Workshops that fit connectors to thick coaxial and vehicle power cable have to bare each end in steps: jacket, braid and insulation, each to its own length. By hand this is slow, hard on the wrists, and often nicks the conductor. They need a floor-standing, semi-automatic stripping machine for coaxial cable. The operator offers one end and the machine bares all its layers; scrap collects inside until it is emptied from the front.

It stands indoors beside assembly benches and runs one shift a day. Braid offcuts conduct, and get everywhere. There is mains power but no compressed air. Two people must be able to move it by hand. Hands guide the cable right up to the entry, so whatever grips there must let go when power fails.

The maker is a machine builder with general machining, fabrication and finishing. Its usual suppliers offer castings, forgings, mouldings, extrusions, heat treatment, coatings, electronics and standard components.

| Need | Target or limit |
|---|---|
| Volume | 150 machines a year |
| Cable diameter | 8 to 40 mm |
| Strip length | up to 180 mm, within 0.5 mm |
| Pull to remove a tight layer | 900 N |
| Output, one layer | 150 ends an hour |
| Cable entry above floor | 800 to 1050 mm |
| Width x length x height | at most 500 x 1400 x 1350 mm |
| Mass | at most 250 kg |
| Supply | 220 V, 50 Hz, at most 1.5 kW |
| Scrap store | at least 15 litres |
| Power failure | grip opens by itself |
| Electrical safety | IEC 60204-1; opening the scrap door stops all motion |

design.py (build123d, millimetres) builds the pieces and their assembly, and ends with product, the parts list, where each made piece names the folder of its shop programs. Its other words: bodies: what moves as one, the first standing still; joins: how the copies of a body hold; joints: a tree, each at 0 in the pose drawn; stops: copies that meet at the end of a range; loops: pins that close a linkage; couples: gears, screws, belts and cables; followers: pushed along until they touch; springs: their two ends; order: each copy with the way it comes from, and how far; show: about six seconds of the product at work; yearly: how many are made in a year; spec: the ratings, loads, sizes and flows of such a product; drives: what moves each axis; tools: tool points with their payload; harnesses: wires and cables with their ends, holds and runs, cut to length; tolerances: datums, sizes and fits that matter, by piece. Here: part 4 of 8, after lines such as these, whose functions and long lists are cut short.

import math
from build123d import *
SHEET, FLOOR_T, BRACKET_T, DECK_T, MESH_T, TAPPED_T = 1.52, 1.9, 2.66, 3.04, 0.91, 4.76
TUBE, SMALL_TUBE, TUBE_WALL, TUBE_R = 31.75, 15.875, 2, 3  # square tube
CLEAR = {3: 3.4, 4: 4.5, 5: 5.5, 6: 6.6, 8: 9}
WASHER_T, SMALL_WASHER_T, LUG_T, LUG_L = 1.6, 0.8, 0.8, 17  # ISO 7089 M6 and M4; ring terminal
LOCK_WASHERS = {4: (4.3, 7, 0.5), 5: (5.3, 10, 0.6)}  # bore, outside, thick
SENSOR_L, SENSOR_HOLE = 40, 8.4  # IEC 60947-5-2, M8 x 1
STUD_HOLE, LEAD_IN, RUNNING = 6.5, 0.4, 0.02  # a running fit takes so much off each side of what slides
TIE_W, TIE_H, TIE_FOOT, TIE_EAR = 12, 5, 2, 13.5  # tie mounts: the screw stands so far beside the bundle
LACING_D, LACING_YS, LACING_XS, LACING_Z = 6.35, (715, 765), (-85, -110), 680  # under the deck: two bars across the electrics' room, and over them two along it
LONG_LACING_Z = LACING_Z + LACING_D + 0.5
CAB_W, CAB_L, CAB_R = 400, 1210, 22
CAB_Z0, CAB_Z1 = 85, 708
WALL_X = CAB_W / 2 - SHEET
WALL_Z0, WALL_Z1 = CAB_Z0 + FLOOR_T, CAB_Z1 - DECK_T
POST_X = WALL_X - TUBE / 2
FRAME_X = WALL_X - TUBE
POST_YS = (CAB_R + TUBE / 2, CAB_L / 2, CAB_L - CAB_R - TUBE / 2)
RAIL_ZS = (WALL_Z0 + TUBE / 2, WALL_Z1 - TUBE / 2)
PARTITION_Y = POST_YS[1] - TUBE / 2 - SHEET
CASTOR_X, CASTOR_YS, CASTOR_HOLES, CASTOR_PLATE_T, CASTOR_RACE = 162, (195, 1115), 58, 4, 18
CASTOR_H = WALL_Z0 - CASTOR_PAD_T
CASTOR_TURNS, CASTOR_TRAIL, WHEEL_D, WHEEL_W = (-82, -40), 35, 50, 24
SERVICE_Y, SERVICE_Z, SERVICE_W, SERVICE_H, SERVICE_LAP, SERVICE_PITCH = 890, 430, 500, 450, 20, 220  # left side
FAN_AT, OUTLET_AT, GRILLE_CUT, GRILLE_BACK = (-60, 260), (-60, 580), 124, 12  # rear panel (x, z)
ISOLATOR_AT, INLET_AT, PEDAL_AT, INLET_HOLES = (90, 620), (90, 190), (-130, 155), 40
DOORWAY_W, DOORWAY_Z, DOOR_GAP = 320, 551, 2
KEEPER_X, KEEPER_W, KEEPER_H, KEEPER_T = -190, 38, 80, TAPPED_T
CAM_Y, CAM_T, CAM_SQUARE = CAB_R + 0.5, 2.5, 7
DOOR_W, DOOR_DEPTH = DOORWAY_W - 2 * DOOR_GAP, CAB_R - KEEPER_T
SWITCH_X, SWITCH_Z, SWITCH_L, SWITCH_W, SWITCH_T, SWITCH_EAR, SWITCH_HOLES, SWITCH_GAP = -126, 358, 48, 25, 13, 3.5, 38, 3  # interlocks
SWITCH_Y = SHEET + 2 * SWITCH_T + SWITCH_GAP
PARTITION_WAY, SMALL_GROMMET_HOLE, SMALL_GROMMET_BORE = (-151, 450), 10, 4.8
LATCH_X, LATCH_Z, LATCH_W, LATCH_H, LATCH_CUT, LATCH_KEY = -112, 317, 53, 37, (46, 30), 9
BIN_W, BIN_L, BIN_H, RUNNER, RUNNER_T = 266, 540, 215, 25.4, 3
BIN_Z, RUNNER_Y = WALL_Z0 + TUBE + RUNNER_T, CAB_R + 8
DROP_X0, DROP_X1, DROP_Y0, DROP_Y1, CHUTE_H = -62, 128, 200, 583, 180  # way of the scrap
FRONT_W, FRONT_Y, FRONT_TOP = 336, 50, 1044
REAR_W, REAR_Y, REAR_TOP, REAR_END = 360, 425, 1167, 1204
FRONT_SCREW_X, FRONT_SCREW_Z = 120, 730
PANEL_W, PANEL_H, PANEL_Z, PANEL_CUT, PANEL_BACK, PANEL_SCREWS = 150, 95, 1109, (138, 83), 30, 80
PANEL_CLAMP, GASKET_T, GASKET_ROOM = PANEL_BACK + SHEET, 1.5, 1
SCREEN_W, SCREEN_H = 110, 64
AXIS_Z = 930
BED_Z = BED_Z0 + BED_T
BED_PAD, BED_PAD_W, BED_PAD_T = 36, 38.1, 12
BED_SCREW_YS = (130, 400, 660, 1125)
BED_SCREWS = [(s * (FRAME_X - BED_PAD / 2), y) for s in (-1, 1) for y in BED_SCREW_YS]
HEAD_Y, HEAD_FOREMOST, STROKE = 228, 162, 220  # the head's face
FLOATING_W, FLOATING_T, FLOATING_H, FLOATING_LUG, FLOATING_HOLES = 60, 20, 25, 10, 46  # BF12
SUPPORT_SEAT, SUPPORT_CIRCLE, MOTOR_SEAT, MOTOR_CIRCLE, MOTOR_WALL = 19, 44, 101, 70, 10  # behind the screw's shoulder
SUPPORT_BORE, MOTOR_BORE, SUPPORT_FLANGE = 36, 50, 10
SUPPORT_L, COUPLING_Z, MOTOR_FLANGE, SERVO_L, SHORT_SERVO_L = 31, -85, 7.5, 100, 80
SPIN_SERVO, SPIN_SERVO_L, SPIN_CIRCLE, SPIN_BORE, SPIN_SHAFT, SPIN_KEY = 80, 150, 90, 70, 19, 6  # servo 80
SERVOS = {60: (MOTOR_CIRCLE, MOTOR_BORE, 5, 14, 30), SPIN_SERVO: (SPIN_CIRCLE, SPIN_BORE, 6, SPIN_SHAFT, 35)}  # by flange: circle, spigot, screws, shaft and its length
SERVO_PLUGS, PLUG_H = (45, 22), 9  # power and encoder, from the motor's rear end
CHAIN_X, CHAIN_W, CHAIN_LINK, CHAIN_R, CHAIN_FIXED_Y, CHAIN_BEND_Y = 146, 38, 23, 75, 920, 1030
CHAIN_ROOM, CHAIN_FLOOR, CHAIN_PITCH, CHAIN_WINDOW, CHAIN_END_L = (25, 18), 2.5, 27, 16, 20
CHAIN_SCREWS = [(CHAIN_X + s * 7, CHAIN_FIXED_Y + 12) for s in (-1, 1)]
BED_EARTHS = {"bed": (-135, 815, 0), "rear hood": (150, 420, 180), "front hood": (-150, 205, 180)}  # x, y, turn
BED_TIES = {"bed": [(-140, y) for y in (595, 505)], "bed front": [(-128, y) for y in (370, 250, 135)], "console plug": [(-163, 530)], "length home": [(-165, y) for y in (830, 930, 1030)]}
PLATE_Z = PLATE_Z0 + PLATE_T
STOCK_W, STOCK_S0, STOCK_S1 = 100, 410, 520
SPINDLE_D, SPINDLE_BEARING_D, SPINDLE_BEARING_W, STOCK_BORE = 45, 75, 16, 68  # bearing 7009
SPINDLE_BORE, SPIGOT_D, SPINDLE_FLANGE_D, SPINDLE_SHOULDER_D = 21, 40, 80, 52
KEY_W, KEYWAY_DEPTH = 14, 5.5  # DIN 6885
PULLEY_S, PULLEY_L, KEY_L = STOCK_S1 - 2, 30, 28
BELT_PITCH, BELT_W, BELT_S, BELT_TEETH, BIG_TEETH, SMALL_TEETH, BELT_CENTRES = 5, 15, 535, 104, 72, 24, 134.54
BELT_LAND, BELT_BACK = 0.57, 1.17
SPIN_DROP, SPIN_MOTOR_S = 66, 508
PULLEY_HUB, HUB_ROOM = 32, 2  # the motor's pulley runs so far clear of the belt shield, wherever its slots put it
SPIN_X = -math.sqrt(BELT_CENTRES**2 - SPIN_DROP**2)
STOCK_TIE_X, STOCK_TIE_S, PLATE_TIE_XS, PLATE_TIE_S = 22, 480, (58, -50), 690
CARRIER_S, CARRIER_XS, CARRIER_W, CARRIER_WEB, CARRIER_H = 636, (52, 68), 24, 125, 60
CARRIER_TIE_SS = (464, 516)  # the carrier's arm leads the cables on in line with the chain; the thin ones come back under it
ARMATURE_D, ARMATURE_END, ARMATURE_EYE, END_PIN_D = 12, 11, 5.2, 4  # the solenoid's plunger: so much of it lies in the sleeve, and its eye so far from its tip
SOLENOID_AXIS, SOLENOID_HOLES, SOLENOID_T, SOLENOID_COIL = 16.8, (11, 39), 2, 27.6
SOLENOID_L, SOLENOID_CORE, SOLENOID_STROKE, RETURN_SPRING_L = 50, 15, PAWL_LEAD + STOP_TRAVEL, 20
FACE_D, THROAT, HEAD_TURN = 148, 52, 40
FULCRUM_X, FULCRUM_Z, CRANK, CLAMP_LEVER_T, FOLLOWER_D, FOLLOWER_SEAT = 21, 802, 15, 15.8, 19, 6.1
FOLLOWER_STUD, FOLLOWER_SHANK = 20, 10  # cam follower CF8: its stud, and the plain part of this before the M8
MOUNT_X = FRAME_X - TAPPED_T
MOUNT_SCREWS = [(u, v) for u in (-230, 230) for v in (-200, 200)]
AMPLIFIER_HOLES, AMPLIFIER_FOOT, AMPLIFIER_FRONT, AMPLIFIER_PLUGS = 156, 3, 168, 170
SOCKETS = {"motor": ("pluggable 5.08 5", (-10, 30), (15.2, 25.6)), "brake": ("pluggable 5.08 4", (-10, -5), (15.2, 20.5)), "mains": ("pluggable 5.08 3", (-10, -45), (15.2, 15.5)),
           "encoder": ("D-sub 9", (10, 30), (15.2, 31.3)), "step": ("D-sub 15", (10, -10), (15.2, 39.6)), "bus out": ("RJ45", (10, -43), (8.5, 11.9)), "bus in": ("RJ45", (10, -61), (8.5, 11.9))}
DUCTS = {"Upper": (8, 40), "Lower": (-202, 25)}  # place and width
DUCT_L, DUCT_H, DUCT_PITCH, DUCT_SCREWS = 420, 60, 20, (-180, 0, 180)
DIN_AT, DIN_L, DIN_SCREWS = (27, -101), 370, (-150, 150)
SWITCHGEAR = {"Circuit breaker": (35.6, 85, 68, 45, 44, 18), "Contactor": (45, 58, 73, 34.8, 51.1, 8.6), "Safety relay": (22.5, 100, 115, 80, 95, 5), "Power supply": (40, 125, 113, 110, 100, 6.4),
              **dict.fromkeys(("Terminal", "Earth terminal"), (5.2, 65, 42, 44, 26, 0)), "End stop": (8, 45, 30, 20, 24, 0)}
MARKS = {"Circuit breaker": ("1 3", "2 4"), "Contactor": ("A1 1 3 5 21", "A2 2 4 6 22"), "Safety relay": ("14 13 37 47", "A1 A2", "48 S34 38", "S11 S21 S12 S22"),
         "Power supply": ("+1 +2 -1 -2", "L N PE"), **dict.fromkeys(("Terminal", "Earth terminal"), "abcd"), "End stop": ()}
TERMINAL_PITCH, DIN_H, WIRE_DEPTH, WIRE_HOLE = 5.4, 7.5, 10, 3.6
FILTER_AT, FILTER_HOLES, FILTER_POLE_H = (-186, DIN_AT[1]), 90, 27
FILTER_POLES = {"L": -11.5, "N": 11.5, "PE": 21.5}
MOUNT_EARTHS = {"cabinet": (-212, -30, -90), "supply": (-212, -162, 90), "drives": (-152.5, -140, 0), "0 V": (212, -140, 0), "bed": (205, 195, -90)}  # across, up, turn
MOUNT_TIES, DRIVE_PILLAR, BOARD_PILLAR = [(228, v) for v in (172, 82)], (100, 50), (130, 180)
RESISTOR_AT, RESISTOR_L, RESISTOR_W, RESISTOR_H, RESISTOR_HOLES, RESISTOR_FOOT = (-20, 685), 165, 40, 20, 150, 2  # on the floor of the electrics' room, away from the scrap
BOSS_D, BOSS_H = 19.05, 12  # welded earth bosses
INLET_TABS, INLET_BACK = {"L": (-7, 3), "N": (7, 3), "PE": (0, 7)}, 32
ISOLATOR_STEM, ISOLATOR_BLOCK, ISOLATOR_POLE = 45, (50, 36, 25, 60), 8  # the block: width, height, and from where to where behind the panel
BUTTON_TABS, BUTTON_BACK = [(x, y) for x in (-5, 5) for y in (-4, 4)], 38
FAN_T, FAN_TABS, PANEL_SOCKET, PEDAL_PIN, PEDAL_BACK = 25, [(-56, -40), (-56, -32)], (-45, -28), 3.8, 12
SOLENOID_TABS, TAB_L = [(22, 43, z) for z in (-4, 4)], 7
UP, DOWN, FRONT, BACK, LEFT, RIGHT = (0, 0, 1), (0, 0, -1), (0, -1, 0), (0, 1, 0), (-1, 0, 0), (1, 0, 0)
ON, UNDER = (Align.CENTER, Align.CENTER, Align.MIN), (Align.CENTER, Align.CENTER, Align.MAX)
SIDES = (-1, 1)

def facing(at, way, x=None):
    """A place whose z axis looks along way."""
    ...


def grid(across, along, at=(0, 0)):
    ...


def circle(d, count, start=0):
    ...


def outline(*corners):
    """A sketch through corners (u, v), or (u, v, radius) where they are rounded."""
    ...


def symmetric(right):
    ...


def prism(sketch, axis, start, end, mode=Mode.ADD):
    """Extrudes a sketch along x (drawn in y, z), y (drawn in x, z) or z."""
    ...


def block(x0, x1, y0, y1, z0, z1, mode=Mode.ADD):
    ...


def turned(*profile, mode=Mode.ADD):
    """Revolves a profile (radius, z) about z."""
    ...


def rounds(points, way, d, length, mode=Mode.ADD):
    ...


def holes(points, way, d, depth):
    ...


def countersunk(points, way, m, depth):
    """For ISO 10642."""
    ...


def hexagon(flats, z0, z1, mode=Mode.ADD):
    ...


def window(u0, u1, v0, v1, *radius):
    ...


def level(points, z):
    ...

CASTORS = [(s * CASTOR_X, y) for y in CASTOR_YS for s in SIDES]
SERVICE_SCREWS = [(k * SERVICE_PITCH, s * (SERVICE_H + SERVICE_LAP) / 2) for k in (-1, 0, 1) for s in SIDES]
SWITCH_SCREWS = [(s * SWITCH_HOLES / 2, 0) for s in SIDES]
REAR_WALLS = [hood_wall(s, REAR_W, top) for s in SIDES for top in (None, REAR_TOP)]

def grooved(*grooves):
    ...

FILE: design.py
def make_fixed_support():  # FK12
    with BuildPart() as housing:
        with Locations((0, 0, -SUPPORT_SEAT)):
            Cylinder(27, SUPPORT_FLANGE, align=UNDER)
            Box(44, 44, SUPPORT_FLANGE, align=UNDER, mode=Mode.INTERSECT)
            Cylinder((SUPPORT_BORE - RUNNING) / 2, 17, align=ON)
        holes(level(circle(SUPPORT_CIRCLE, 4, 45), -SUPPORT_SEAT), DOWN, CLEAR[4], SUPPORT_FLANGE)
        holes([(0, 0, 0)], DOWN, 19.9, SUPPORT_L)
    return housing.part


def make_floating_support():  # BF12
    with BuildPart() as housing:
        prism(symmetric([(FLOATING_W / 2, -FLOATING_H), (FLOATING_W / 2, FLOATING_LUG), (17.5, FLOATING_LUG), (17.5, 18)]), "y", -FLOATING_T / 2, FLOATING_T / 2)
        holes([(0, -FLOATING_T / 2, 0)], BACK, 26.06, FLOATING_T)
        holes([(s * FLOATING_HOLES / 2, 0, FLOATING_LUG) for s in SIDES], DOWN, CLEAR[6], FLOATING_LUG + FLOATING_H)
    return housing.part


def make_coupling():
    with BuildPart() as coupling:
        Cylinder(20, 44, align=ON)
        with BuildSketch(Plane.XZ):
            with Locations(*[(20, 14 + 4 * k) for k in range(5)]):
                SlotOverall(14, 1.8)
        revolve(axis=Axis.Z, mode=Mode.SUBTRACT)
        turned((0, 0), (7, 0), (7, 14), (12, 14), (12, 30), (5, 30), (5, 44), (0, 44), mode=Mode.SUBTRACT)
        for z in (0, 34):  # slits and clamp screws
            block(-0.5, 0.5, 0, 20, z, z + 10, Mode.SUBTRACT)
            holes([(10, 13, z + 5)], RIGHT, 6.4, 12)
    return coupling.part


def make_servo(length, flange=60):  # flange on z = 0, plugs toward +y
    (bolts, spigot, m, shaft, _), cover = SERVOS[flange], flange / 2 - 2
    with BuildPart() as case:
        Box(flange, flange, length - 17, align=UNDER)
        chamfer(case.edges().filter_by(Axis.Z), 0.06 * flange)
        block(-cover, cover, -cover, cover, -length, 17 - length)  # encoder cover
        with Locations((0, 0, -MOTOR_FLANGE)):
            with GridLocations(0.9 * flange, 0.9 * flange, 2, 2):
                Box(flange / 4, flange / 4, length, align=UNDER, mode=Mode.SUBTRACT)  # room for the screws
        Cylinder((spigot - RUNNING) / 2, 3, align=ON)
        holes(level(circle(bolts, 4, 45), 0), DOWN, CLEAR[m], MOTOR_FLANGE)
        for z in SERVO_PLUGS:  # M12 receptacles, IEC 61076-2
            block(-9, 9, cover, flange / 2 + 2, z - length - 9, z - length + 9)
            rounds([(0, flange / 2, z - length)], BACK, 12, PLUG_H)
            holes([(0, flange / 2 + PLUG_H, z - length)], FRONT, 8.3, PLUG_H - 2)
        holes([(0, 0, 3)], DOWN, shaft + 0.1, 63)
    return case.part


def make_servo_shaft(flange=60):
    *_, d, end = SERVOS[flange]
    with BuildPart() as shaft:
        turned((0, -59), (d / 2, -59), (d / 2, end - 0.5), (d / 2 - 0.5, end), (0, end))
        if flange == SPIN_SERVO:
            block(0, d / 2 + 2.5, -SPIN_KEY / 2, SPIN_KEY / 2, 9, end - 3)
    return shaft.part


def pitch_radius(teeth):
    return teeth * BELT_PITCH / (2 * math.pi)


def belt_point(s, h):
    """The point s along the belt and h outside its pitch line; the spindle is at the origin, the motor along x."""
    big, small = pitch_radius(BIG_TEETH), pitch_radius(SMALL_TEETH)
    a = math.asin((big - small) / BELT_CENTRES)
    run, wrap = BELT_CENTRES * math.cos(a), big * (math.pi / 2 + a)
    side, s = math.copysign(1, s), abs(s)
    if s < wrap:
        return -(big + h) * math.cos(s / big), side * (big + h) * math.sin(s / big)
    if s < wrap + run:
        return (big + h) * math.sin(a) + (s - wrap) * math.cos(a), side * ((big + h) * math.cos(a) - (s - wrap) * math.sin(a))
    turn = (BELT_TEETH * BELT_PITCH / 2 - s) / small
    return BELT_CENTRES + (small + h) * math.cos(turn), side * (small + h) * math.sin(turn)


def make_timing_belt():
    half = BELT_TEETH * BELT_PITCH / 2
    tooth = [(-1.45, 0), (-1.1, 1.3), (0, 1.9), (1.1, 1.3), (1.45, 0)]
    with BuildPart() as belt:
        with BuildSketch():
            with BuildLine():
                a = math.asin((pitch_radius(BIG_TEETH) - pitch_radius(SMALL_TEETH)) / BELT_CENTRES)
                leaves, meets = pitch_radius(BIG_TEETH) * (math.pi / 2 + a), half - pitch_radius(SMALL_TEETH) * (math.pi / 2 - a)
                ThreePointArc(*[belt_point(s, BELT_BACK) for s in (-leaves, 0, leaves)])
                ThreePointArc(*[belt_point(s, BELT_BACK) for s in (meets, half, -meets)])
                for side in SIDES:
                    Line(belt_point(side * leaves, BELT_BACK), belt_point(side * meets, BELT_BACK))
            make_face()
            Polygon(*[belt_point((k + 0.5) * BELT_PITCH + u - half, 0.03 - BELT_LAND - deep) for k in range(BELT_TEETH) for u, deep in tooth], align=None, mode=Mode.SUBTRACT)
        extrude(amount=BELT_W / 2, both=True)
    return belt.part


def pulley_teeth(teeth, start, z0, z1):
    r = pitch_radius(teeth) - BELT_LAND
    with BuildSketch() as rim:
        Circle(r)
        with PolarLocations(r, teeth, start + 180 / teeth):
            SlotOverall(4.3, 3.2, mode=Mode.SUBTRACT)
    prism(rim.sketch, "z", z0, z1)


BELT_TURN = math.degrees(math.atan2(SPIN_DROP, SPIN_X))


def make_spindle_pulley():
    with BuildPart() as pulley:
        Cylinder(SPINDLE_SHOULDER_D / 2, PULLEY_L, align=ON)
        rounds([(0, 0, 2.5)], UP, 66, PULLEY_L - 2.5)
        pulley_teeth(BIG_TEETH, BELT_TURN - HEAD_TURN, BELT_S - PULLEY_S - 10, BELT_S - PULLEY_S + 10)
        holes([(0, 0, 0)], UP, SPINDLE_D, PULLEY_L)
        block(0, SPINDLE_D / 2 + 3.8, -KEY_W / 2, KEY_W / 2, 0, PULLEY_L, Mode.SUBTRACT)  # keyed hub 45
    return pulley.part


def make_motor_pulley():  # the belt's middle on z = 0
    with BuildPart() as pulley:
        rounds([(0, 0, -18)], UP, PULLEY_HUB, 8)
        rounds([(0, 0, -10), (0, 0, 8.5)], UP, 43, 1.5)
        pulley_teeth(SMALL_TEETH, 0, -8.5, 8.5)
        holes([(0, 0, -18)], UP, SPIN_SHAFT, 28)
        block(0, SPIN_SHAFT / 2 + 2.8, -SPIN_KEY / 2, SPIN_KEY / 2, -18, 10, Mode.SUBTRACT)  # keyed hub 19
        holes([(0, 0, -14)], BACK, 4, 16)
    return pulley.part


def make_cam_follower():  # seats on z = 0, the stud below; its roller turns on needles
    with BuildPart() as follower:
        turned((0, -FOLLOWER_STUD), (4, -FOLLOWER_STUD), (4, 0), (6.5, 0), (6.5, 0.6), (FOLLOWER_D / 2, 0.6), (FOLLOWER_D / 2, 11.6), (6.5, 11.6), (6.5, 12.2), (0, 12.2))
        hexagon(4, 9, 12.2, Mode.SUBTRACT)
    return follower.part


def make_solenoid():  # origin on its axis, in the front face
    with BuildPart() as frame:
        block(-18, 18, 0, SOLENOID_L, -SOLENOID_AXIS, 31 - SOLENOID_AXIS)
        block(-18, 18, SOLENOID_T, SOLENOID_L - SOLENOID_T, SOLENOID_T - SOLENOID_AXIS, SOLENOID_AXIS, Mode.SUBTRACT)
        rounds([(0, SOLENOID_T, 0)], BACK, SOLENOID_COIL, SOLENOID_L - 2 * SOLENOID_T)
        for x, y, z in SOLENOID_TABS:  # 4.8 x 0.8, on the bobbin
            block(SOLENOID_COIL / 4, x - TAB_L / 2, y - 4, y + 4, z - 3, z + 3)
            block(x - TAB_L / 2, x + TAB_L / 2, y - 2.4, y + 2.4, z - 0.4, z + 0.4)
        holes([(0, 0, 0)], BACK, ARMATURE_D + 0.2, SOLENOID_L - SOLENOID_CORE)
        holes([(0, y, -SOLENOID_AXIS) for y in SOLENOID_HOLES], UP, 4, SOLENOID_T)
    return frame.part


def make_solenoid_plunger():  # z from its tip
    with BuildPart() as plunger:
        Cylinder(ARMATURE_D / 2, ARMATURE_END + RETURN_SPRING_L + SOLENOID_L - SOLENOID_CORE - SOLENOID_STROKE, align=ON)
        holes([(-ARMATURE_D / 2, 0, ARMATURE_EYE)], RIGHT, END_PIN_D, ARMATURE_D)
    return plunger.part


def make_sensor():  # M8 x 1, its face on z = 0
    with BuildPart() as sensor:
        turned((0, -SENSOR_L), (2.5, -SENSOR_L), (3.3, 5 - SENSOR_L), (4, 5 - SENSOR_L), (4, 0), (0, 0))
    return sensor.part


def tie_comb(y):
    """The teeth at a drag chain's end to which its cables are tied."""
    with Locations((0, y - 6, 0)):
        with GridLocations(9, 1, 3, 1):
            Box(5, 12, CHAIN_FLOOR, align=ON)


def make_drag_chain():
    def band(wide, high, mode):
        mid, out = CHAIN_LINK / 2 + CHAIN_R, CHAIN_R + high / 2
        with BuildSketch() as loop:
            with Locations((0, mid)):
                Circle(out)
                Circle(out - high, mode=Mode.SUBTRACT)
                Rectangle(out, 2 * out, align=(Align.MAX, Align.CENTER), mode=Mode.SUBTRACT)
            for length, z in runs:
                with Locations((-length / 2, z)):
                    Rectangle(length, high)
        prism(loop.sketch, "x", -wide / 2, wide / 2, mode)

    runs = [(CHAIN_BEND_Y - CHAIN_FIXED_Y, CHAIN_LINK / 2), (CHAIN_BEND_Y - HEAD_Y - CARRIER_S + CHAIN_END_L / 2, CHAIN_LINK / 2 + 2 * CHAIN_R)]
    with BuildPart() as chain:
        band(CHAIN_W, CHAIN_LINK, Mode.ADD)
        band(*CHAIN_ROOM, Mode.SUBTRACT)
        with Locations(*[(0, CHAIN_SCREWS[0][1] - CHAIN_BEND_Y + k * CHAIN_PITCH, 0 if k else CHAIN_FLOOR) for k in range(-1, 4)]):  # windows between the cross bars
            Box(CHAIN_ROOM[0], CHAIN_WINDOW, CHAIN_LINK + 2 * CHAIN_R, align=ON, mode=Mode.SUBTRACT)
        with Locations(*[Pos(0, 0, CHAIN_LINK / 2 + CHAIN_R) * Rot(-turn, 0, 0) for turn in range(10, 180, 20)]):
            Box(CHAIN_ROOM[0], CHAIN_WINDOW - 4, CHAIN_LINK + CHAIN_R, align=ON, mode=Mode.SUBTRACT)
        holes([(x - CHAIN_X, y - CHAIN_BEND_Y, 0) for x, y in CHAIN_SCREWS], UP, CLEAR[4], CHAIN_FLOOR)
        tie_comb(CHAIN_FIXED_Y - CHAIN_BEND_Y)
    return chain.part


def make_chain_end():  # its cheeks take the last link
    inner, outer, high = CHAIN_W / 2 + 0.2, CHAIN_W / 2 + CHAIN_FLOOR, CHAIN_FLOOR + CHAIN_LINK
    with BuildPart() as end:
        prism(symmetric([(CHAIN_END_L / 2, 0), (CHAIN_END_L / 2, high, 9)]), "x", -outer, outer)
        block(-inner, inner, -CHAIN_END_L, CHAIN_END_L, CHAIN_FLOOR, high, Mode.SUBTRACT)
        countersunk([(x - CHAIN_X, 0, CHAIN_FLOOR) for x, _ in CHAIN_SCREWS], DOWN, 4, CHAIN_FLOOR)
        tie_comb(-CHAIN_END_L / 2)
    return end.part


# ---------------------------------------------------------------- bought units: cabinet
def make_castor_plate():  # its top on z = 0
    with BuildPart() as plate:
        with BuildSketch():
            RectangleRounded(73, 73, 6)
            with GridLocations(CASTOR_HOLES, CASTOR_HOLES, 2, 2):
                Circle(CLEAR[6] / 2, mode=Mode.SUBTRACT)
        extrude(amount=-CASTOR_PLATE_T)
        Cylinder(22, CASTOR_RACE - 0.05, align=UNDER)  # ball race
        Cylinder(6, CASTOR_RACE + 10, align=UNDER)  # king pin
    return plate.part


def make_castor_body():
    axle = WHEEL_D / 2 - CASTOR_H
    with BuildPart() as body:
        prism(outline((0, -CASTOR_RACE), (CASTOR_TRAIL + 6, -CASTOR_RACE, 8), (CASTOR_TRAIL + 15, -36, 10), (CASTOR_TRAIL + 12, axle - 11, 9), (0, axle - 8)), "y", -19, 19)
        holes([(CASTOR_TRAIL, -WHEEL_W / 2 - 0.5, axle)], BACK, WHEEL_D + 5, WHEEL_W + 1)
        with Locations((-18, 0, -CASTOR_RACE)):
            Cone(25, 24, 48, align=UNDER)
        rounds([(-18, 0, -CASTOR_RACE - 48)], DOWN, 40, 6)  # levelling pad
        holes([(0, 0, 0)], DOWN, 12.1, CASTOR_RACE + 10.1)
        rounds([(CASTOR_TRAIL, -22, axle), (CASTOR_TRAIL, 19, axle)], BACK, 12, 3)
        rounds([(CASTOR_TRAIL, -19, axle)], BACK, 8, 38)
    return body.part


def make_castor_wheel():
    with BuildPart() as wheel:
        turned((4.05, -WHEEL_W / 2), (WHEEL_D / 2, -WHEEL_W / 2, 3), (WHEEL_D / 2, WHEEL_W / 2, 3), (4.05, WHEEL_W / 2))
    return wheel.part


def make_latch_body():  # flush latch; the bezel seats on z = 0
    with BuildPart() as body:
        with BuildSketch():
            RectangleRounded(LATCH_W, LATCH_H, 2)
        extrude(amount=3)
        chamfer(body.edges().group_by(Axis.Z)[-1], 1.2)
        Box(LATCH_CUT[0] - 0.2, LATCH_CUT[1] - 0.2, 16, align=UNDER)
        for s in SIDES:  # spring catches
            y = s * LATCH_CUT[1] / 2
            prism(outline((y - s, -SHEET), (y + s * 0.5, -SHEET), (y - s * 0.1, -7), (y - s, -7)), "x", -8, 8)
        block(-22, 22, -14, 14, 2, 3, Mode.SUBTRACT)
        block(-22, -15, -14, 14, -8, 3, Mode.SUBTRACT)  # finger recess
        holes([(LATCH_KEY, 0, 3)], DOWN, 14.1, 19)
    return body.part


def make_latch_key():  # barrel with its key
    with BuildPart() as key:
        turned((0, -CAM_Y), (7, -CAM_Y), (7, 2.05), (8, 2.05), (8, 4), (0, 4))
        with Locations((0, 0, -CAM_Y)):
            Box(CAM_SQUARE, CAM_SQUARE, CAM_T - 0.3, align=UNDER)
        prism(outline((-7.5, 4), (7.5, 4), (7.5, 10, 4), (-7.5, 10, 4)), "x", -2, 2)
        holes([(0, 0, -CAM_Y - CAM_T)], UP, 5, 12)
    return key.part


def make_latch_cam():
    with BuildPart() as cam:
        prism(window(-58, 9, -9, 9, 6), "z", -CAM_T, 0)
        Box(CAM_SQUARE + 0.1, CAM_SQUARE + 0.1, CAM_T, align=UNDER, mode=Mode.SUBTRACT)
    return cam.part


# ---------------------------------------------------------------- bought units: electrics
def make_touch_panel():  # the console's face on z = 0
    with BuildPart() as panel:
        with BuildSketch(Plane.XY.offset(GASKET_ROOM)):
            RectangleRounded(PANEL_W, PANEL_H, 3)
        extrude(amount=5 - GASKET_ROOM)
        chamfer(panel.edges().group_by(Axis.Z)[-1], 1.5)
        prism(window(6 - PANEL_W / 2, PANEL_W / 2 - 6, 5 - PANEL_H / 2, PANEL_H / 2 - 5, 2), "z", 4.4, 5, Mode.SUBTRACT)
        block(-SCREEN_W / 2 - 3, SCREEN_W / 2 + 3, -SCREEN_H / 2 - 3, SCREEN_H / 2 + 3, 4, 5)
        block(-SCREEN_W / 2, SCREEN_W / 2, -SCREEN_H / 2, SCREEN_H / 2, 2, 5, Mode.SUBTRACT)
        rounds([(63.5, 11.5 * k, 4) for k in (-1, 0, 1)], UP, 4, 1.2)  # status lamps
        with Locations((0, 0, -PANEL_BACK)):
            Box(PANEL_CUT[0] - 1, PANEL_CUT[1] - 1, PANEL_BACK + GASKET_ROOM, align=ON)
        holes([(s * PANEL_SCREWS / 2, 0, -PANEL_BACK) for s in SIDES], UP, 4, 8)
        with Locations((*PANEL_SOCKET, -PANEL_BACK)):
            Box(16.2, 11.2, 6, align=ON, mode=Mode.SUBTRACT)  # for a pluggable terminal 3.81, 4 poles
    return panel.part


def make_panel_gasket():  # squeezed by a third
    with BuildPart() as gasket:
        with BuildSketch(Plane.XY.offset(GASKET_ROOM)):
            RectangleRounded(PANEL_W - 2, PANEL_H - 2, 2)
            Rectangle(*PANEL_CUT, mode=Mode.SUBTRACT)
        extrude(amount=-GASKET_T)
    return gasket.part


def make_touch_screen():
    with BuildPart() as screen:
        block(0.1 - SCREEN_W / 2, SCREEN_W / 2 - 0.1, 0.1 - SCREEN_H / 2, SCREEN_H / 2 - 0.1, 2, 3.2)
    return screen.part


def make_button_body(plate):  # 22 device; the bezel seats on z = 0
    with BuildPart() as body:
        turned((0, -30), (11, -30), (11, 0), (14.5, 0), (14.5, 3), (12, 5), (9.1, 5), (9.1, 1), (0, 1))
        if plate:
            prism(window(-18, 18, -18, 18, 3), "z", 0, 1)
        with Locations(*BUTTON_TABS):
            Box(0.8, 4.8, BUTTON_BACK, align=UNDER)
    return body.part


def make_button_cap(high):
    with BuildPart() as cap:
        turned((0, 3), (9.05, 3), (9.05, high, 3), (0, high))
    return cap.part


def make_safety_switch():  # its coded magnet has the same case
    with BuildPart() as case:
        with BuildSketch():
            RectangleRounded(SWITCH_L, SWITCH_W, 3)
            with Locations(*SWITCH_SCREWS):
                SlotCenterToCenter(3, 5.8, rotation=90, mode=Mode.SUBTRACT)
        extrude(amount=SWITCH_EAR)
        Box(SWITCH_W, SWITCH_W, SWITCH_T, align=ON)
        chamfer(case.edges().group_by(Axis.Z)[-1], 1)
    return case.part


def make_isolator():  # 22 device
    with BuildPart() as switch:
        prism(window(-24, 24, -24, 24, 4), "z", 0, 5)
        Cylinder(11, ISOLATOR_STEM, align=UNDER)
        grooved((20.8, 4 - ISOLATOR_STEM, 8 - ISOLATOR_STEM))
    return switch.part

def make_isolator_block():  # its two poles; it clips into the stem's groove
    wide, high, near, far = ISOLATOR_BLOCK
    with BuildPart() as case:
        prism(window(-wide / 2, wide / 2, -high / 2, high / 2, 2), "z", -far, -near)
        turned((0, -near), (12, -near), (11.05, -near - 1), (11.05, 7 - ISOLATOR_STEM), (10.5, 4 - ISOLATOR_STEM), (11.05, 4 - ISOLATOR_STEM), (11.05, -ISOLATOR_STEM), (0, -ISOLATOR_STEM), mode=Mode.SUBTRACT)
        for s in SIDES:
            block(s * 12.5, s * 14, -8, 8, -ISOLATOR_STEM, -near, Mode.SUBTRACT)  # lets the catch spring
            holes([(s * wide / 2, k * ISOLATOR_POLE, WIRE_DEPTH - far) for k in SIDES], (-s, 0, 0), WIRE_HOLE, WIRE_DEPTH)
        holes(level(grid(wide - 8, 2 * ISOLATOR_POLE), -far), UP, 3.5, 4)  # terminal screws
    return case.part


def make_isolator_knob():
    with BuildPart() as knob:
        rounds([(0, 0, 5)], UP, 36, 5)
        prism(window(-5, 5, -20, 20, 3), "z", 5, 24)
        holes([(-5, 12, 17)], RIGHT, 6, 10)  # for a padlock
    return knob.part


def make_mains_inlet():
    with BuildPart() as inlet:
        prism(outline((-25, -5, 3), (-15, -18, 2), (15, -18, 2), (25, -5, 3), (25, 5, 3), (15, 18, 2), (-15, 18, 2), (-25, 5, 3)), "z", 0, 3)
        prism(window(-13.6, 13.6, -15.6, 15.6, 2), "z", -24, 0)
        prism(outline((-12, -3), (12, -3), (12, 8), (7, 13), (-7, 13), (-12, 8)), "z", -14, 3, Mode.SUBTRACT)
        for x, y in INLET_TABS.values():
            block(x - 1, x + 1, y - 2, y + 2, -24, 0)
            block(x - 0.4, x + 0.4, y - 2.4, y + 2.4, -INLET_BACK, -24)
        block(-10, 10, -13, -6, 2, 3, Mode.SUBTRACT)  # fuse drawer
        holes([(s * INLET_HOLES / 2, 0, 0) for s in SIDES], UP, CLEAR[3], 3)
    return inlet.part


def make_pedal_socket():
    with BuildPart() as socket:
        turned((0, -7.5), (8, -7.5), (8, -2.5), (9.5, -2.5), (9.5, 0), (8, 0), (8, 11.5), (6.6, 11.5), (6.6, 1), (0, 1))
        rounds([(s * PEDAL_PIN, 0, -PEDAL_BACK) for s in SIDES], UP, 2, 20)
    return socket.part


def make_filter_grille():  # louvres over a filter mat; the frame seats on z = 0
    half = GRILLE_CUT / 2
    with BuildPart() as grille:
        prism(window(-74, 74, -74, 74, 5), "z", 0, 10)
        Box(GRILLE_CUT - 0.2, GRILLE_CUT - 0.2, GRILLE_BACK, align=UNDER)
        for s in SIDES:  # spring catches
            prism(outline((s * (half - 1), -SHEET), (s * (half + 0.5), -SHEET), (s * (half - 0.1), -7), (s * (half - 1), -7)), "x", -15, 15)
        with Locations((0, 0, 10)):
            with GridLocations(62, 11, 2, 11):
                Box(56, 6, 12, mode=Mode.SUBTRACT)
        holes([(0, 0, 5)], DOWN, 114, GRILLE_BACK + 5)
    return grille.part


def make_fan():  # frame and impeller as one
    with BuildPart() as fan:
        with BuildSketch():
            RectangleRounded(120, 120, 6)
            Circle(57, mode=Mode.SUBTRACT)
            Circle(22)
            with GridLocations(105, 105, 2, 2):
                Circle(2, mode=Mode.SUBTRACT)
        extrude(amount=FAN_T)
        with Locations(*level(FAN_TABS, FAN_T)):
            Box(0.5, 2.8, TAB_L, align=ON)
        with PolarLocations(40, 4, 45):
            Box(40, 4, 3, align=ON)  # struts
        with Locations((0, 0, 14)):
            with PolarLocations(36, 7):
                Box(36, 22, 1.5, rotation=(40, 0, 0))
    return fan.part


def make_servo_drive(width):  # its back on z = 0
    with BuildPart() as drive:
        Box(width, 168, AMPLIFIER_FOOT, align=ON)
        Box(width, 143, AMPLIFIER_FRONT, align=ON)
        with Locations((0, 0, 5)):
            with GridLocations(8, 1, 4, 1):
                Box(4, 143, 42, align=ON, mode=Mode.SUBTRACT)  # heat sink
        block(-16, 16, 48, 66, AMPLIFIER_FRONT, AMPLIFIER_PLUGS)  # display
        block(-19, 19, -70, 47, AMPLIFIER_FRONT, AMPLIFIER_PLUGS)
        for plug, at, mouth in SOCKETS.values():
            with Locations((*at, AMPLIFIER_PLUGS)):
                Box(*mouth, 13 if plug == "RJ45" else 8, align=UNDER, mode=Mode.SUBTRACT)
                if "D-sub" in plug:  # its contact block
                    Box(7.9, mouth[1] - 15, 8, align=UNDER)
        holes([(0, s * AMPLIFIER_HOLES / 2, 0) for s in SIDES], UP, 5, 3)
    return drive.part


RESISTOR_CASE, RESISTOR_CORE, RESISTOR_LEADS, RESISTOR_NIPPLE = RESISTOR_HOLES - 16, (34, 13), 24, 5


def make_braking_resistor():  # ribbed aluminium case; its back on z = 0
    with BuildPart() as case:
        Box(RESISTOR_L, RESISTOR_W, RESISTOR_FOOT, align=ON)
        Box(RESISTOR_CASE, RESISTOR_W, RESISTOR_H, align=ON)
        with Locations((0, 0, RESISTOR_H / 2)):
            Box(RESISTOR_CASE, *RESISTOR_CORE, mode=Mode.SUBTRACT)
        with Locations((0, 0, RESISTOR_H)):
            with GridLocations(1, 6, 1, 6):
                Box(RESISTOR_CASE, 3, 1.5, align=UNDER, mode=Mode.SUBTRACT)
        with GridLocations(RESISTOR_HOLES, 1, 2, 1):
            Hole(STUD_HOLE / 2)
    return case.part


def make_resistor_core():  # winding and thermal contact, cemented into the case, and a bushing for the two leads of each
    with BuildPart() as core:
        with Locations((0, 0, RESISTOR_H / 2)):
            Box(RESISTOR_CASE, *RESISTOR_CORE)
        rounds([(RESISTOR_CASE / 2, s * RESISTOR_LEADS / 2, RESISTOR_H / 2) for s in SIDES], RIGHT, 8, RESISTOR_NIPPLE)
    return core.part


def make_din_rail():  # EN 60715, 35 x 7.5
    right = [(13.5, 0), (13.5, 6.5), (17.5, 6.5), (17.5, 7.5), (12.5, 7.5), (12.5, 1)]
    with BuildPart() as rail:
        prism(symmetric(right), "x", -DIN_L / 2, DIN_L / 2)
        holes([(u, 0, 0) for u in DIN_SCREWS], UP, CLEAR[4], 1)
    return rail.part


def wire_holes(device):
    """The mouths of a rail device's clamps, by their marks."""
    _, high, deep, nose, shoulder, pitch = SWITCHGEAR[device]
    rows = [(s * across / 2, top - WIRE_DEPTH) for across, top in ((high, shoulder), (nose, deep)) for s in (1, -1)]
    return {mark: ((k - marks.count(" ") / 2) * pitch, *at) for marks, at in zip(MARKS[device], rows) for k, mark in enumerate(marks.split())}


POLES = {"Terminal": ("Terminal bar", [0]), "Earth terminal": ("Earth bar", [0]), "Circuit breaker": ("Breaker pole", [s * SWITCHGEAR["Circuit breaker"][-1] / 2 for s in SIDES])}


def make_pole(device):  # the metal that joins the clamps of one pole
    mouths = wire_holes(device).values()
    with BuildPart() as bar:
        for y, z in {(abs(y), z) for _, y, z in mouths}:
            block(-1.3, 1.3, 1 - y, y - 1, z - 3, z - 1)
        block(-1.3, 1.3, -2, 2, 0 if device == "Earth terminal" else min(z for *_, z in mouths) - 3, max(z for *_, z in mouths) - 1)
        if device == "Earth terminal":
            block(-1.3, 1.3, -17.5, 17.5, 0, 2)  # its foot bears on the rail
    return bar.part


def make_rail_device(device):  # the rail's face on z = 0
    width, high, deep, nose, shoulder, _ = SWITCHGEAR[device]
    right = [(17.55, 0), (17.55, -1.05), (17, -1.05), (17.55, -5.5), (high / 2, -5.5), (high / 2, shoulder), (nose / 2, shoulder), (nose / 2, deep)]
    pole = make_pole(device) if device in POLES else None
    with BuildPart() as case:
        prism(symmetric(right), "x", -width / 2, width / 2)
        for x, y, z in wire_holes(device).values():
            holes([(x, y, z)], (0, -y, 0), WIRE_HOLE, WIRE_DEPTH)
            holes([(x, y - math.copysign(4, y), z + WIRE_DEPTH)], DOWN, 3.5, 4)  # terminal screw
        if pole:
            with Locations(*[(x, 0) for x in POLES[device][1]]):
                add(pole, mode=Mode.SUBTRACT)
    return case.part


def make_filter_terminal():  # line and load ends of one pole
    with BuildPart() as bar:
        block(-4.5, 4.5, -FILTER_HOLES / 2 - 2, FILTER_HOLES / 2 + 2, FILTER_POLE_H - 1, FILTER_POLE_H + 1)
        rounds([(0, -10, FILTER_POLE_H)], BACK, 16, 20)  # its choke
    return bar.part


def make_mains_filter():
    with BuildPart() as case:
        Box(50, FILTER_HOLES + 12, 1, align=ON)
        Box(50, FILTER_HOLES - 16, 40, align=ON)
        for pole, x in FILTER_POLES.items():  # screw terminals
            half = 3.5 if pole == "PE" else 6.5
            block(x - half, x + half, 0 if pole == "PE" else -FILTER_HOLES / 2 - 2, FILTER_HOLES / 2 + 2, FILTER_POLE_H - 7, FILTER_POLE_H + 7)
        for pole in "LN":
            add(Pos(FILTER_POLES[pole], 0) * make_filter_terminal(), mode=Mode.SUBTRACT)
        holes([(FILTER_POLES["PE"], FILTER_HOLES / 2 + 2, FILTER_POLE_H)], FRONT, WIRE_HOLE, WIRE_DEPTH)
        holes([(0, s * FILTER_HOLES / 2, 0) for s in SIDES], UP, CLEAR[4], 1)
    return case.part


def make_wiring_duct(which):
    half = DUCTS[which][1] / 2
    with BuildPart() as duct:
        right = [(half, 0), (half, DUCT_H - 5), (half - 0.6, DUCT_H - 5), (half - 0.6, DUCT_H - 3), (half, DUCT_H - 3), (half, DUCT_H), (half - 1.5, DUCT_H), (half - 1.5, 2)]
        prism(symmetric(right), "x", -DUCT_L / 2, DUCT_L / 2)
        with Locations((0, 0, 12)):
            with GridLocations(DUCT_PITCH, 1, DUCT_L // DUCT_PITCH, 1):
                Box(DUCT_PITCH / 2, 2 * half, DUCT_H, align=ON, mode=Mode.SUBTRACT)
        holes([(u, 0, 0) for u in DUCT_SCREWS], UP, CLEAR[4], 2)
    return duct.part


def make_duct_cover(which):  # its inside on z = 0
    half = DUCTS[which][1] / 2
    with BuildPart() as cover:
        prism(symmetric([(half, 0), (half, -3), (half - 0.5, -3), (half, -5), (half + 1.2, -5), (half + 1.2, 1.2)]), "x", -DUCT_L / 2, DUCT_L / 2)
    return cover.part


# ---------------------------------------------------------------- where each copy sits, in the order of assembly
# Each weldment is coated after its last weld; this has no step here
PLACES, BODIES, JOINS = {}, {"frame": []}, []
JOINTS, STOPS, LOOPS, COUPLES, FOLLOWERS, SPRINGS = [], [], [], [], [], []
LAID, TIES, EARTHS, GEAR = {}, {}, {}, {}  # for the wiring: the step that each harness follows, and the copies that hold it and take its ends
ASIDE = 60  # a move that takes a small piece clear


def listed(vector):
    return [round(v, 5) + 0.0 for v in Vector(vector)]


class Bench:
    """A subassembly. Places and moves are in its frame; a move is a piece's way out, and a number goes along the piece's own z."""

    def __init__(self, name, frame=Pos(), body="frame", steps=None):
        self.name, self.frame, self.body, self.steps = name, frame, body, steps or []

    def point(self, at):
        return listed((self.frame * Pos(Vector(at))).position)

    def way(self, vector, place=Pos()):
        return listed((self.frame * place * Pos(Vector(vector))).position - (self.frame * place).position)

    def copy(self, name, place, body=None):
        PLACES.setdefault(name, []).append(self.frame * place)
        BODIES.setdefault(body or self.body, []).append(copy := f"{name}-{len(PLACES[name])}")
        return copy

    def step(self, moves, place=Pos()):
        path = [self.way((0, 0, m), place) if isinstance(m, (int, float)) else self.way(m) for m in moves]
        if len(path) == 1:
            return {"from": listed(Vector(path[0]).normalized()), "travel": round(Vector(path[0]).length, 1)}
        return {"path": path} if path else {}

    def put(self, name, places, *moves, body=None, join=None, **words):
        """Copies of one piece. join: how, and to which copies (they are taken in turn)."""
        copies, steps = [], {}
        for k, place in enumerate(places if isinstance(places, list) else [places]):
            copies.append(self.copy(name, place, body))
            step = self.step(moves, place)
            steps.setdefault(str(step), {"put": [], **step, **words})["put"].append(copies[-1])
            if join:
                JOINS.append([join[1:][k % len(join[1:])], copies[-1], join[0]])
        self.steps += steps.values()
        return copies if isinstance(places, list) else copies[0]

    def unit(self, parts, *moves):
        """The parts of one bought unit, each a name, a place and a body."""
        copies = [self.copy(*part) for part in parts]
        self.steps.append({"put": copies, **self.step(moves, parts[0][1])})
        return copies

    def screws(self, name, points, way, *moves, body=None, locked=False):
        """Screws with their heads toward way; short ones that are shaken are locked by a washer."""
        seats, (m, length) = [facing(p, way) for p in points], map(int, name.split(" M")[-1].split("x"))
        if locked:
            self.put(f"Lock washer M{m}", seats, length + 6, *moves, body=body)
        return self.put(name, [seat * Pos(0, 0, LOCK_WASHERS[m][-1]) for seat in seats] if locked else seats, length + 6, *moves, body=body)

    def take(self, other, *moves):
        self.steps += [{"group": other.name, "steps": other.steps}, {"put": ["@" + other.name], **self.step(moves)}]

    def lay(self, *harnesses):
        LAID.update(dict.fromkeys(harnesses, self.steps[-1]["put"][-1]))

    def joint(self, name, kind, on, moves, at, axis, span=None, stops=(), **words):
        JOINTS.append({"name": name, "type": kind, "on": on, "moves": moves, "at": self.point(at), "axis": self.way(axis), **words})
        if span:
            JOINTS[-1]["range"] = [round(end, 2) for end in span]
            STOPS.extend({"joint": name, "at": round(end, 2), "between": list(pair)} for end, pair in zip(span, stops) if pair)

    def spring(self, copy, body, at, other, to):
        SPRINGS.append({"copy": copy, "from": [body, self.point(at)], "to": [other, self.point(to)]})


def spots(points, z):
    return [Pos(x, y, z) for x, y in points]


def side_wall(x):
    return Plane.YZ.offset(x).location


def rear(at, depth=0, way=BACK):
    return facing((at[0], CAB_L - depth, at[1]), way)


MOUNT = facing((MOUNT_X, SERVICE_Y, SERVICE_Z), LEFT, FRONT)
BOSSES = {"inlet": rear((45, 165), SHEET, FRONT), "plate": rear((135, 290), SHEET, FRONT) * Rot(0, 0, 180), "cabinet": rear((-150, 470), SHEET, FRONT),
          "cover": facing((-CAB_W / 2, SERVICE_Y + 200, SERVICE_Z), RIGHT), "post": facing((FRAME_X, POST_YS[0], 370), LEFT), "door": facing((115, SHEET, 350), BACK),
          "rear hood": facing((REAR_W / 2 - SHEET, 490, 820), LEFT, FRONT), "front hood": facing((SHEET - FRONT_W / 2, 425, 875), RIGHT)}
EARTH_SEATS = {**{name: boss * Pos(0, 0, BOSS_H) for name, boss in BOSSES.items()},
               **{f"plate to {name}": MOUNT * Pos(u, v) * Rot(0, 0, turn) for name, (u, v, turn) in MOUNT_EARTHS.items()},
               **{name if name == "bed" else f"bed to {name}": Pos(x, y, BED_Z) * Rot(0, 0, turn) for name, (x, y, turn) in BED_EARTHS.items()}}
RESISTOR = Pos(*RESISTOR_AT, WALL_Z0)
RESISTOR_STUDS = [RESISTOR * Pos(s * RESISTOR_HOLES / 2, 0) for s in SIDES]
DOOR_SWITCH = facing((SWITCH_X, SWITCH_Y, SWITCH_Z), FRONT)
CONSOLE_PLUG = (-163, 480, 815)  # behind the rear hood's arch, where a hand reaches it while the front hood is off
LEFT_SLOPE, INTO_HOOD = REAR_WALLS[1]
TIE_PLACES = {
    **{name: spots(points, BED_Z) for name, points in BED_TIES.items()},
    "headstock": [facing((s * STOCK_TIE_X, HEAD_Y + STOCK_TIE_S, AXIS_Z + STOCK_W / 2), UP, BACK) for s in SIDES[::-1]],
    "carriage plate": [facing((x, HEAD_Y + PLATE_TIE_S, PLATE_Z), UP, BACK) for x in PLATE_TIE_XS],
    "carrier": [Pos(CHAIN_X, HEAD_Y + CARRIER_TIE_SS[0], PLATE_Z + CARRIER_H), facing((CHAIN_X, HEAD_Y + CARRIER_TIE_SS[1], PLATE_Z + CARRIER_H - TAPPED_T), DOWN, RIGHT),
                facing((CARRIER_WEB, HEAD_Y + CARRIER_S, PLATE_Z + CARRIER_H / 2), RIGHT, DOWN)],
    "plate": [MOUNT * facing((*at, 0), UP, LEFT) for at in MOUNT_TIES]}
STUD_TIE_PLACES = {  # on sheet, for the mains and for what hangs overhead
    "line": [rear((35, z), SHEET, FRONT) for z in (280, 410, 540)],
    "load": [rear((145, 530), SHEET, FRONT) * Rot(0, 0, 180)],
    "hood": [place * Rot(0, 0, -18) for place in (facing((SHEET - REAR_W / 2, 495, 900), RIGHT, FRONT),
                                                  *(facing(LEFT_SLOPE.from_local_coords(at) + INTO_HOOD * SHEET, INTO_HOOD, FRONT) for at in ((523, 75), (550, 160))))]}
BASE_PLACES = {  # light leads on sheet
    "floor": [Pos(120, y, WALL_Z0) for y in (760, 870)] + [facing((110, RESISTOR_AT[1] - RESISTOR_LEADS / 2, WALL_Z0), UP, FRONT)],
    "partition": [facing((x, PARTITION_Y + SHEET, z), BACK, across) for x, z, across in ((50, PARTITION_WAY[1], DOWN), (-70, PARTITION_WAY[1], DOWN), (-140, 365, RIGHT), (-140, 220, RIGHT))],
    "scrap room": [facing((-WALL_X, y, SWITCH_Z + 60), RIGHT, DOWN) for y in range(500, 90, -135)],
    "sill": [facing((-WALL_X, y, PEDAL_AT[1]), RIGHT, UP) for y in range(675, 1120, 145)]}


def weld_bosses(bench, sheet, *names):
    bench.put("Earth boss", [BOSSES[name] for name in names], 30, join=("weld", sheet))


def fit_earths(bench, names, *moves, terminal="Earth lug", body=None):
    """A ring terminal or a tab on bare metal, under a screw with a toothed washer."""
    for name in names:
        seat = bench.frame.inverse() * EARTH_SEATS[name]
        EARTHS[name] = bench.put(terminal, seat, *moves or [30], body=body)
        bench.put("Earth screw M5x10", seat * Pos(0, 0, LUG_T), *moves or [30], body=body)


def weld_tie_studs(bench, sheet, *rows):
    weld_studs(bench, sheet, [bench.frame.inverse() * place * Pos(TIE_EAR, 0) for name in rows for place in STUD_TIE_PLACES[name]])


def fit_ties(bench, rows, *moves):
    """Rows of tie mounts, screwed down or nutted to their studs."""
    for name in rows:
        places = [bench.frame.inverse() * place for place in (TIE_PLACES | STUD_TIE_PLACES)[name]]
        TIES[name] = bench.put("Tie mount", places, *moves or [30])
        bench.put("Button screw M4x8" if name in TIE_PLACES else "Flange nut M4", [place * Pos(TIE_EAR, 0, TIE_FOOT) for place in places], *moves or [30])


def stick_ties(bench, sheet, row, *moves):
    TIES[row] = bench.put("Tie base", BASE_PLACES[row], *moves, join=("glue", sheet))


def fit_safety_switch(bench, seat):
    bench.put("Safety switch", seat, ASIDE)
    bench.put("Button screw M4x8", [seat * place for place in spots(SWITCH_SCREWS, SWITCH_EAR)], ASIDE)


def weld_cabinet(shop):
    above, ahead = (0, 0, 700), (0, -100, 0)
    floor = shop.put("Floor", Pos(0, 0, CAB_Z0))
    weld_studs(shop, floor, RESISTOR_STUDS)
    posts = shop.put("Frame post", [Pos(s * POST_X, y, WALL_Z0) for y in POST_YS for s in SIDES], ASIDE, join=("weld", floor))

    def tie_posts(z):
        rails = shop.put("Frame rail", [facing((s * POST_X, y + TUBE / 2, z), BACK) for y in POST_YS[:2] for s in SIDES], above, join=("weld", *posts))
        members = shop.put("Cross member", [facing((-FRAME_X, y, z), RIGHT) for y in POST_YS], above, join=("weld", *posts[::2]))
        JOINS.extend([a, b, "weld"] for a, b in zip(rails + members, posts[2:] + posts[1::2]))
        return rails, members

    sills = sum(tie_posts(RAIL_ZS[0]), [])
    bearers = shop.put("Cross member", [facing((-FRAME_X, y, RAIL_ZS[0]), RIGHT) for y in CASTOR_YS], above, join=("weld", floor))  # over the castors
    feet = shop.put("Castor pad", spots(CASTORS, CASTOR_H), -ASIDE, join=("weld", *sills))
    JOINS.extend([bearers[k // 2], other, "weld"] for k, pair in enumerate(zip(sills, feet)) for other in pair)
    partition = shop.put("Partition", facing((0, PARTITION_Y, sum(RAIL_ZS) / 2), BACK), above, join=("weld", posts[2]))
    rails, members = tie_posts(RAIL_ZS[1])
    rungs = shop.put("Lacing bar", [facing((-FRAME_X, y, LACING_Z), RIGHT) for y in LACING_YS], (0, 0, ASIDE), join=("weld", rails[2]))
    stringers = shop.put("Long lacing bar", [facing((x, POST_YS[1] + TUBE / 2, LONG_LACING_Z), BACK) for x in LACING_XS], (0, 0, ASIDE), join=("weld", members[1]))
    JOINS.extend([[rails[3], rung, "weld"] for rung in rungs] + [[members[2], bar, "weld"] for bar in stringers])
    header = shop.put("Cross member", facing((-FRAME_X, BED_SCREW_YS[0] + (BED_PAD_W + TUBE) / 2, RAIL_ZS[1]), RIGHT), above, join=("weld", rails[0]))  # under the clamp
    lintel = shop.put("Door lintel", Pos(0, 0, DOORWAY_Z), ahead, join=("weld", posts[1]))
    JOINS.extend([[rails[1], header, "weld"], [posts[0], lintel, "weld"]])
    x, z = BIN_W / 2 + 1 + RUNNER_T, BIN_Z - RUNNER_T
    runners = shop.put("Bin runner", [facing((-x, PARTITION_Y, z), FRONT), facing((x, RUNNER_Y, z), BACK, LEFT)], (0, -600, 0), join=("weld", "Cross member-1"))
    bars = shop.put("Plate bar", [Pos(FRAME_X, SERVICE_Y + u, SERVICE_Z) for u, _ in MOUNT_SCREWS[::2]], (-ASIDE, 0, 0), above, join=("weld", "Frame rail-4"))
    JOINS.extend([[partition, posts[3], "weld"], *([r, partition, "weld"] for r in runners), *([b, rails[3], "weld"] for b in bars)])
    shop.put("Door keeper", facing((KEEPER_X, DOOR_DEPTH, LATCH_Z), BACK), ahead, join=("weld", posts[0]))
    shop.put("Switch tab", facing((SWITCH_X, SWITCH_Y, SWITCH_Z), BACK), (ASIDE, 0, 0), ahead, join=("weld", posts[0]))
    shop.put("Earth boss", BOSSES["post"], 30, ahead, join=("weld", posts[1]))

    top = Bench("deck")
    deck = top.put("Deck", Pos(0, 0, WALL_Z1), join=("weld", rails[0]))
    pads = top.put("Bed pad", spots(BED_SCREWS, WALL_Z1), -ASIDE, join=("weld", deck))
    for turn in (0, 180):
        top.put("Chute half", Pos((DROP_X0 + DROP_X1) / 2, (DROP_Y0 + DROP_Y1) / 2, WALL_Z1) * Rot(0, 0, turn), -CHUTE_H - 10, join=("weld", deck))
    top.put("Hood lug", [Pos(s * FRONT_SCREW_X, FRONT_Y, CAB_Z1) for s in SIDES], ASIDE, join=("weld", deck))
    shop.take(top, (0, 0, CHUTE_H + 10))

    left, back = Bench("left side", side_wall(-CAB_W / 2)), Bench("back")
    panel = left.put("Left panel", Pos(), join=("weld", posts[2]))
    left.put("Clinch nut M5", [Pos(SERVICE_Y + u, SERVICE_Z + v, SHEET) for u, v in SERVICE_SCREWS], 10, join=("press", panel))
    shop.take(left, (-ASIDE, 0, 0))
    shop.put("Right panel", side_wall(WALL_X), ASIDE, join=("weld", posts[3]))
    panel = shop.put("Front panel", Pos(0, 0, WALL_Z0), ahead, join=("weld", floor))
    JOINS.extend([other, panel, "weld"] for other in (*posts[:2], lintel))
    weld_bosses(back, back.put("Rear panel", Pos(0, CAB_L, WALL_Z0) * Rot(0, 0, 180), join=("weld", floor)), "inlet", "plate", "cabinet")
    weld_tie_studs(back, "Rear panel-1", "line", "load")
    shop.take(back, (0, 100, 0))
    JOINS.extend([header, other, "weld"] for other in (deck, *pads[::len(BED_SCREW_YS)]))
    JOINS.extend([deck, other, "weld"] for other in rails[1:] + members + [f"{side} panel-1" for side in ("Left", "Right", "Front", "Rear")])
    JOINS.extend([f"{side} panel-1", other, "weld"] for k, side in enumerate(("Left", "Right")) for other in ["Front panel-1", "Rear panel-1", floor, *rails[k::2], *sills[k:4:2]])
    JOINS.extend([[floor, sill, "weld"] for sill in sills] + [[pad, rails[(x > 0) + 2 * (y > POST_YS[1])], "weld"] for pad, (x, y) in zip(pads, BED_SCREWS)])
